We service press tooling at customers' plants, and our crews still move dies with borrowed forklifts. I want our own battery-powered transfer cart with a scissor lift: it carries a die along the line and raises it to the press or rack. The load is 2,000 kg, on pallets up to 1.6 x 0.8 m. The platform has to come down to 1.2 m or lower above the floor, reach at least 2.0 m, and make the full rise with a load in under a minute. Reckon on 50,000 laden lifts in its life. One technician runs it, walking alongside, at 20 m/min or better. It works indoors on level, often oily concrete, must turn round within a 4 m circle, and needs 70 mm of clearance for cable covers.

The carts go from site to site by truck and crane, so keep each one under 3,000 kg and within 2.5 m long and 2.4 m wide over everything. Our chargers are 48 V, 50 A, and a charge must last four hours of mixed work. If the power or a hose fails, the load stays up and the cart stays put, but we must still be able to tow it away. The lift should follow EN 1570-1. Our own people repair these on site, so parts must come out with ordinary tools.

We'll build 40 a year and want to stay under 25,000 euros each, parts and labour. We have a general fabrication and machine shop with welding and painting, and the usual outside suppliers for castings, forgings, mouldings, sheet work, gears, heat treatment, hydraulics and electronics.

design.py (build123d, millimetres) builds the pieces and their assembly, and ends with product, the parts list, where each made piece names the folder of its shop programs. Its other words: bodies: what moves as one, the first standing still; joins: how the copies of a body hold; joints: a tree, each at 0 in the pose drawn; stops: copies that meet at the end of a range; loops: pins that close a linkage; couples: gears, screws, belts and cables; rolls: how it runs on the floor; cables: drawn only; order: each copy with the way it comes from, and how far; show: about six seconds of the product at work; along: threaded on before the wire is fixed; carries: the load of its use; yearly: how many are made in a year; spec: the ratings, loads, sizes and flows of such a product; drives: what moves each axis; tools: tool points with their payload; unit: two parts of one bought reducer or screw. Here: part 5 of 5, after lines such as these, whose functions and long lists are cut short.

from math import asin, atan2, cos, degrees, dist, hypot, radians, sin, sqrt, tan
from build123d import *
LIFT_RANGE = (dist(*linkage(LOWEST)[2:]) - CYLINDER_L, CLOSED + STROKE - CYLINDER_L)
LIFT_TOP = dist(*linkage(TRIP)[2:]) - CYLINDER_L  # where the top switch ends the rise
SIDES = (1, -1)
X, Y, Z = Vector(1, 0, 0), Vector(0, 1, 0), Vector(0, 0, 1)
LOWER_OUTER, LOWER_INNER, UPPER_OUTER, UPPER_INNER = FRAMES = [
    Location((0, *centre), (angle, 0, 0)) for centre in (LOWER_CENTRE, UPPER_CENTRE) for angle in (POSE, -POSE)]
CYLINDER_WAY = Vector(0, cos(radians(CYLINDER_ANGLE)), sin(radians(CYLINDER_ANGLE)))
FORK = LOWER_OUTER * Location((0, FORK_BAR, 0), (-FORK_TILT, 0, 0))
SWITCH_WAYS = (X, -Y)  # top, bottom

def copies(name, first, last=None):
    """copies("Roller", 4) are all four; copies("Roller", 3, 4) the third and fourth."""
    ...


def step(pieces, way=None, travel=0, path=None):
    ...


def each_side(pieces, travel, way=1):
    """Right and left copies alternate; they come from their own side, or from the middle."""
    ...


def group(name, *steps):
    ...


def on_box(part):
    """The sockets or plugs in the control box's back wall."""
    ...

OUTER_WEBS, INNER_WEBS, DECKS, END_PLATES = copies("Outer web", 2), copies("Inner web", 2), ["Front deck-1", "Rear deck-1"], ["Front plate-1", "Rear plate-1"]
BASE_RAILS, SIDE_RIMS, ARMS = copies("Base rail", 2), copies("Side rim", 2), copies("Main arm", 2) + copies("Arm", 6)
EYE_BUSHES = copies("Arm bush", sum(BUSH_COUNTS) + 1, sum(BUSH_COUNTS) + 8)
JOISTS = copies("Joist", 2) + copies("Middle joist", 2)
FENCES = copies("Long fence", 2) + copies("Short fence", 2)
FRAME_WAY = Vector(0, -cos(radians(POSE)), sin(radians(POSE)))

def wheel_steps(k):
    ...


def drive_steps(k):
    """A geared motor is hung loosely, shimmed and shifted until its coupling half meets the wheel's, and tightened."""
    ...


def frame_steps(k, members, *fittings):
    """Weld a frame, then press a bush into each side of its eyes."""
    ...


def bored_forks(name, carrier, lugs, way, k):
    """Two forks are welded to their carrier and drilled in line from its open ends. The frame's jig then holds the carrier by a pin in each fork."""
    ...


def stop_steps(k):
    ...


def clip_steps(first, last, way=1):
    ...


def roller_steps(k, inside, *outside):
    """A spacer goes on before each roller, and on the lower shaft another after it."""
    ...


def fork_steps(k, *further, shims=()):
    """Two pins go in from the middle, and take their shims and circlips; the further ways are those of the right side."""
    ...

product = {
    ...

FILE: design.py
    "order": [
        group("chassis", step("Front deck-1"), step("Rear deck-1", Y, 50), step(copies("Cross beam", 4), -Z, 120), step(copies("Deck rib", 10), -Z, 120),
              step(copies("Drive bed", 2), -Z, 130), *each_side(INNER_WEBS, 50), *each_side(copies("Diaphragm", 4), 50), *each_side(OUTER_WEBS, 50),
              step("Front plate-1", -Y, 50), step("Rear plate-1", Y, 50), step(copies("Beam nose", 4) + copies("Beam floor", 2), -Z, 260),
              *each_side(copies("Lifting lug", 4) + copies("Round cover", 4), 50), step(copies("Tow lug", 4), Y, 50),
              step(copies("Battery hanger", 4) + copies("Box hanger", 4), -Z, 330), step(copies("Battery ledge", 2) + copies("Box rail", 2), -Z, 80),
              *each_side(copies("Battery guide", 2), 200, -1), step(copies("Battery stop", 2), Z, 20), step(copies("Box stop", 2), -Z, 20)),
        step("@chassis"),
        step(copies("Beam grommet", 4), Y, 20), step("Deck grommet-1", Z, 25),
        *[one for k in range(1, 5) for one in wheel_steps(k)],
        *drive_steps(1), *drive_steps(2),
        step(["Release base-1", "Release handle-1"], -X, 20), step(copies("Button screw M8", 5, 6), path=[-80 * X, -300 * Z]),
        bored_forks("base forks", "Pivot tie-1", "Pivot lug", Z, 1),
        group("lift base", step(BASE_RAILS), step("@base forks", -Z, 90), step(["Middle tie-1", "Pump bed-1", *copies("Track pad", 2)], -Z, 20), step("Front rail-1", -Y, 80),
              step(copies("Wear strip", 2), Z, 60), step(copies("Shaft guard", 2), Z, 20)),
        step("@lift base", Z, 50), step(copies("Base bolt", 6), Z, 50), step(copies("Nut M16", 6), -Z, 30),
        step(copies("Hose clip", 2), Z, 20), step(copies("Button screw M6", 17, 18), Z, 15),
        bored_forks("barrel forks", "Lower beam-1", "Barrel lug", LOWER_OUTER.y_axis.direction, 3),
        group("stage fork", step("Fork bar-1"), step(copies("Fork cheek", 2), FORK.y_axis.direction, 130), step("Fork tube-1", LOWER_OUTER.y_axis.direction, 30)),
        frame_steps(1, ["@barrel forks", "@stage fork"], step(copies("Stop boss", 2), Z, 20), *each_side(copies("Roller bush", 5, 6), 35)),
        frame_steps(2, ["Inner tube-1"], step("Switch flag-1", -FRAME_WAY, 20)),
        group("lower stage", step("@frame 1"), *stop_steps(1), step("@frame 2", FRAME_WAY, 900), *each_side(copies("Centre pin", 2), 150), *clip_steps(1, 2, -1),
              *roller_steps(1, "Prop sleeve", "Long spacer")),
        step("@lower stage", path=[490 * Y, 200 * Z]), *fork_steps(1, 120 * Z, shims=(100 * Y, -12 * X, 150 * Z)),
        step("Rear rail-1", Y, 80), step(copies("Base bolt", 7, 8), Z, 50), step(copies("Nut M16", 7, 8), -Z, 30),
        *[one for k, side, way, clear in zip((1, 2), SIDES, SWITCH_WAYS, (230, 130)) for one in (
            group(f"prop {k}", step(f"Prop bracket-{k}"), step(copies("Prop lug", 2 * k - 1, 2 * k), Z, 20), step(f"Prop-{k}", Z, 60), step(f"Prop screw-{k}", side * X, 75),
                  step(f"Washer M12-{k}", -side * X, 22), step(f"Nut M12-{k + 8}", -side * X, 20)),
            step(f"@prop {k}", Z, 100),
            group(f"switch {k}", step(f"Switch bracket-{k}"), step(f"Limit switch-{k}", -way, 50), step(f"Switch nut-{2 * k - 1}", way, 50), step(f"Switch nut-{2 * k}", -way, 50)),
            step(f"@switch {k}", path=[15 * Z, -side * clear * Y]), step(copies("Button screw M8", 2 * k - 1, 2 * k), path=[80 * Z, -side * 160 * Y]))],
        step(copies("Short screw M10", 8), Z, 25),
        group("power unit", step("Valve block-1"), step("Pump motor-1", X, 20), step("Oil tank-1", -X, 20), step(copies("Tie screw", 4), X, 95), step("Lowering valve-1", Z, 20),
              step("Pump bracket-1", -Y, 20), step(copies("Screw M10", 25, 26), -Y, 35)),
        step("@power unit", Z, 100), step(copies("Screw M10", 27, 28), Z, 35),
        step("Hose tee-1", Z, 30), step("Tee screw-1", Z, 45),
        *[one for k, side in enumerate(SIDES, 1) for one in (
            group(f"cylinder {k}", step([f"Cylinder barrel-{k}", f"Cylinder rod-{k}"]), *each_side(EYE_BUSHES[2 * k - 2:2 * k] + EYE_BUSHES[2 * k + 2:2 * k + 4], 30),
                  step([f"Burst valve-{k}", f"Breather-{k}"], -side * X, 15)), step(f"@cylinder {k}", CYLINDER_WAY, 150))],
        *fork_steps(3),
        frame_steps(3, ["Outer tube-1"], step(copies("Stop boss", 3, 4), -Z, 20)),
        bored_forks("rod forks", "Upper beam-1", "Rod lug", FRAME_WAY, 4),
        frame_steps(4, ["@rod forks", "Inner tube-2"]),
        group("upper stage", step("@frame 3"), *stop_steps(2), step("@frame 4", FRAME_WAY, 900), *each_side(copies("Centre pin", 3, 4), 150), *clip_steps(3, 4, -1), *roller_steps(2, "Short spacer")),
        step("@upper stage", UPPER_INNER.z_axis.direction, 250), step(copies("Stage shaft", 2), X, 800), *clip_steps(5, 8), *fork_steps(4),
        bored_forks("platform forks", "Joist-1", "Platform lug", Y, 2),
        group("platform", step("Top plate-1"), step(SIDE_RIMS, -Z, 110), step("@platform forks", -Z, 120), step(["Front rim-1", "Rear rim-1", *JOISTS[1:], *copies("Top track", 2)], -Z, 120),
              step([*copies("Roller guard", 2), "Rim stub-1"], -Z, 120), step(copies("Side curb", 2), Z, 30), step(copies("Corner post", 4), Z, 30),
              *[step(copies(name, first, first + 1), way, 20) for first, way in ((1, -Y), (3, Y)) for name in ("Nut M8", "Screw M8")]),
        step("@platform", path=[-120 * Y, 200 * Z]), *fork_steps(2, -100 * Z, shims=(-100 * Z, 250 * X)),
        *[one for k, end in enumerate((-1, 1), 1) for one in (step([f"Alarm {part}-{k}" for part in ("base", "lens", "cage")], end * Y, 30), step(copies("Screw M5", 15 + 2 * k, 16 + 2 * k), end * Y, 15))],
        group("electrics", step("Mounting plate-1"), step(copies("Board standoff", 6), -Z, 15), step(["Relay board-1", "Traction controller-1", *copies("Contactor", 2), "Radio receiver-1", "Control fuse-1", "Charge fuse-1"], Z, 30),
              step(copies("Board screw", 6) + copies("Screw M5", 3, 16), Z, 15)),
        group("control box", step("Control box-1"), step(copies("Clinch nut", 4) + copies("Clinch nut", 9, 12), Z, 10), step(copies("Clinch nut", 5, 8), X, 10), *each_side(copies("Lid lug", 5, 8), 10, -1),
              step(copies("Plate standoff", 4), -Z, 15), step("Charging socket-1", Y, 20), step(copies("Button screw M5", 3, 4), -Y, 12),
              step("@electrics", Z, 240), step(copies("Button screw M6", 5, 8), Z, 15), step("Converter-1", -X, 20), step(copies("Button screw M5", 2), X, 12),
              step(["Disconnect collar-1", "Disconnect head-1", "Stop collar-1", "Stop head-1", "Key switch-1", "Lift selector-1", "Battery gauge-1"], Y, 60),
              step(["Disconnect block-1", "Gauge nut-1", "Stop block-1", "Key block-1", "Selector block-1"], -Y, 58), step([*on_box("socket"), "Aerial-1"], -Y, 25),
              step(copies("Power nut", 2, 5) + copies("Socket nut", 9), Y, 22), step("Box lid-1", Z, 30), step(copies("Button screw M6", 9, 12), Z, 15),
              step("Service door-1", -X, 10), step(copies("Button screw M6", 19, 22), -X, 15), step(on_box("plug"), -Y, 20)),
        step("@control box", Y, 600), step(copies("Button screw M6", 13, 16), -Z, 15),
        step(copies("Runner pad", 2), -Z, 30), step(copies("Box runner", 2), -Z, 30), step(copies("Runner screw", 4), -Z, 35),
        group("battery", step("Battery case-1"), *each_side(copies("Case side", 2), 20), step(copies("Skid", 3), -Z, 20), step(copies("Bolt pad", 4) + FENCES, Z, 30),
              *each_side(copies("Clamp cleat", 2) + copies("Lid lug", 4), 20, -1), step(copies("Vent plug", 6), -Y, 15), step("Power socket-1", Y, 25), step("Power nut-1", -Y, 22),
              step(copies("Skid plug", 3), Y, 20), step(copies("Skid plug", 4, 6), -Y, 20), step(copies("Battery packing", 9), Z, 30), step(copies("Battery", 4), Z, 380),
              group("clamp", step("Battery clamp-1"), step("Clamp foam-1", -Z, 10)), step("@clamp", Z, 140), step(copies("Screw M8", 5, 6), Z, 25), step("Fuse-1", Z, 30), step(copies("Screw M5", 2), Z, 15),
              step("Case lid-1", Z, 30), step(copies("Button screw M6", 4), Z, 15), step("Power plug-1", Y, 20)),
        step("@battery", -Y, 650), step(copies("Large washer M10", 4), -Z, 10), step(copies("Screw M10", 29, 32), -Z, 35),
        step(["Handset-1", "Handset stop-1"], path=[-100 * X, -400 * Z]),
    ],
    "show": [
        {"move": {"lift": LIFT_RANGE[0]}, "seconds": 0.8},
        {"move": {"roll": 700}, "seconds": 1.6},
        {"move": {"lift": LIFT_TOP}, "seconds": 2},
        {"move": {"lift": 0}, "seconds": 1.4},
        {"move": {"roll": 0}, "seconds": 1.4},
    ],
    "spec": {"grams": 2575000, "volts": 48, "run_hours": 4, "loads": [{"in": "Cylinder barrel-1", "bar": 175}]},
}
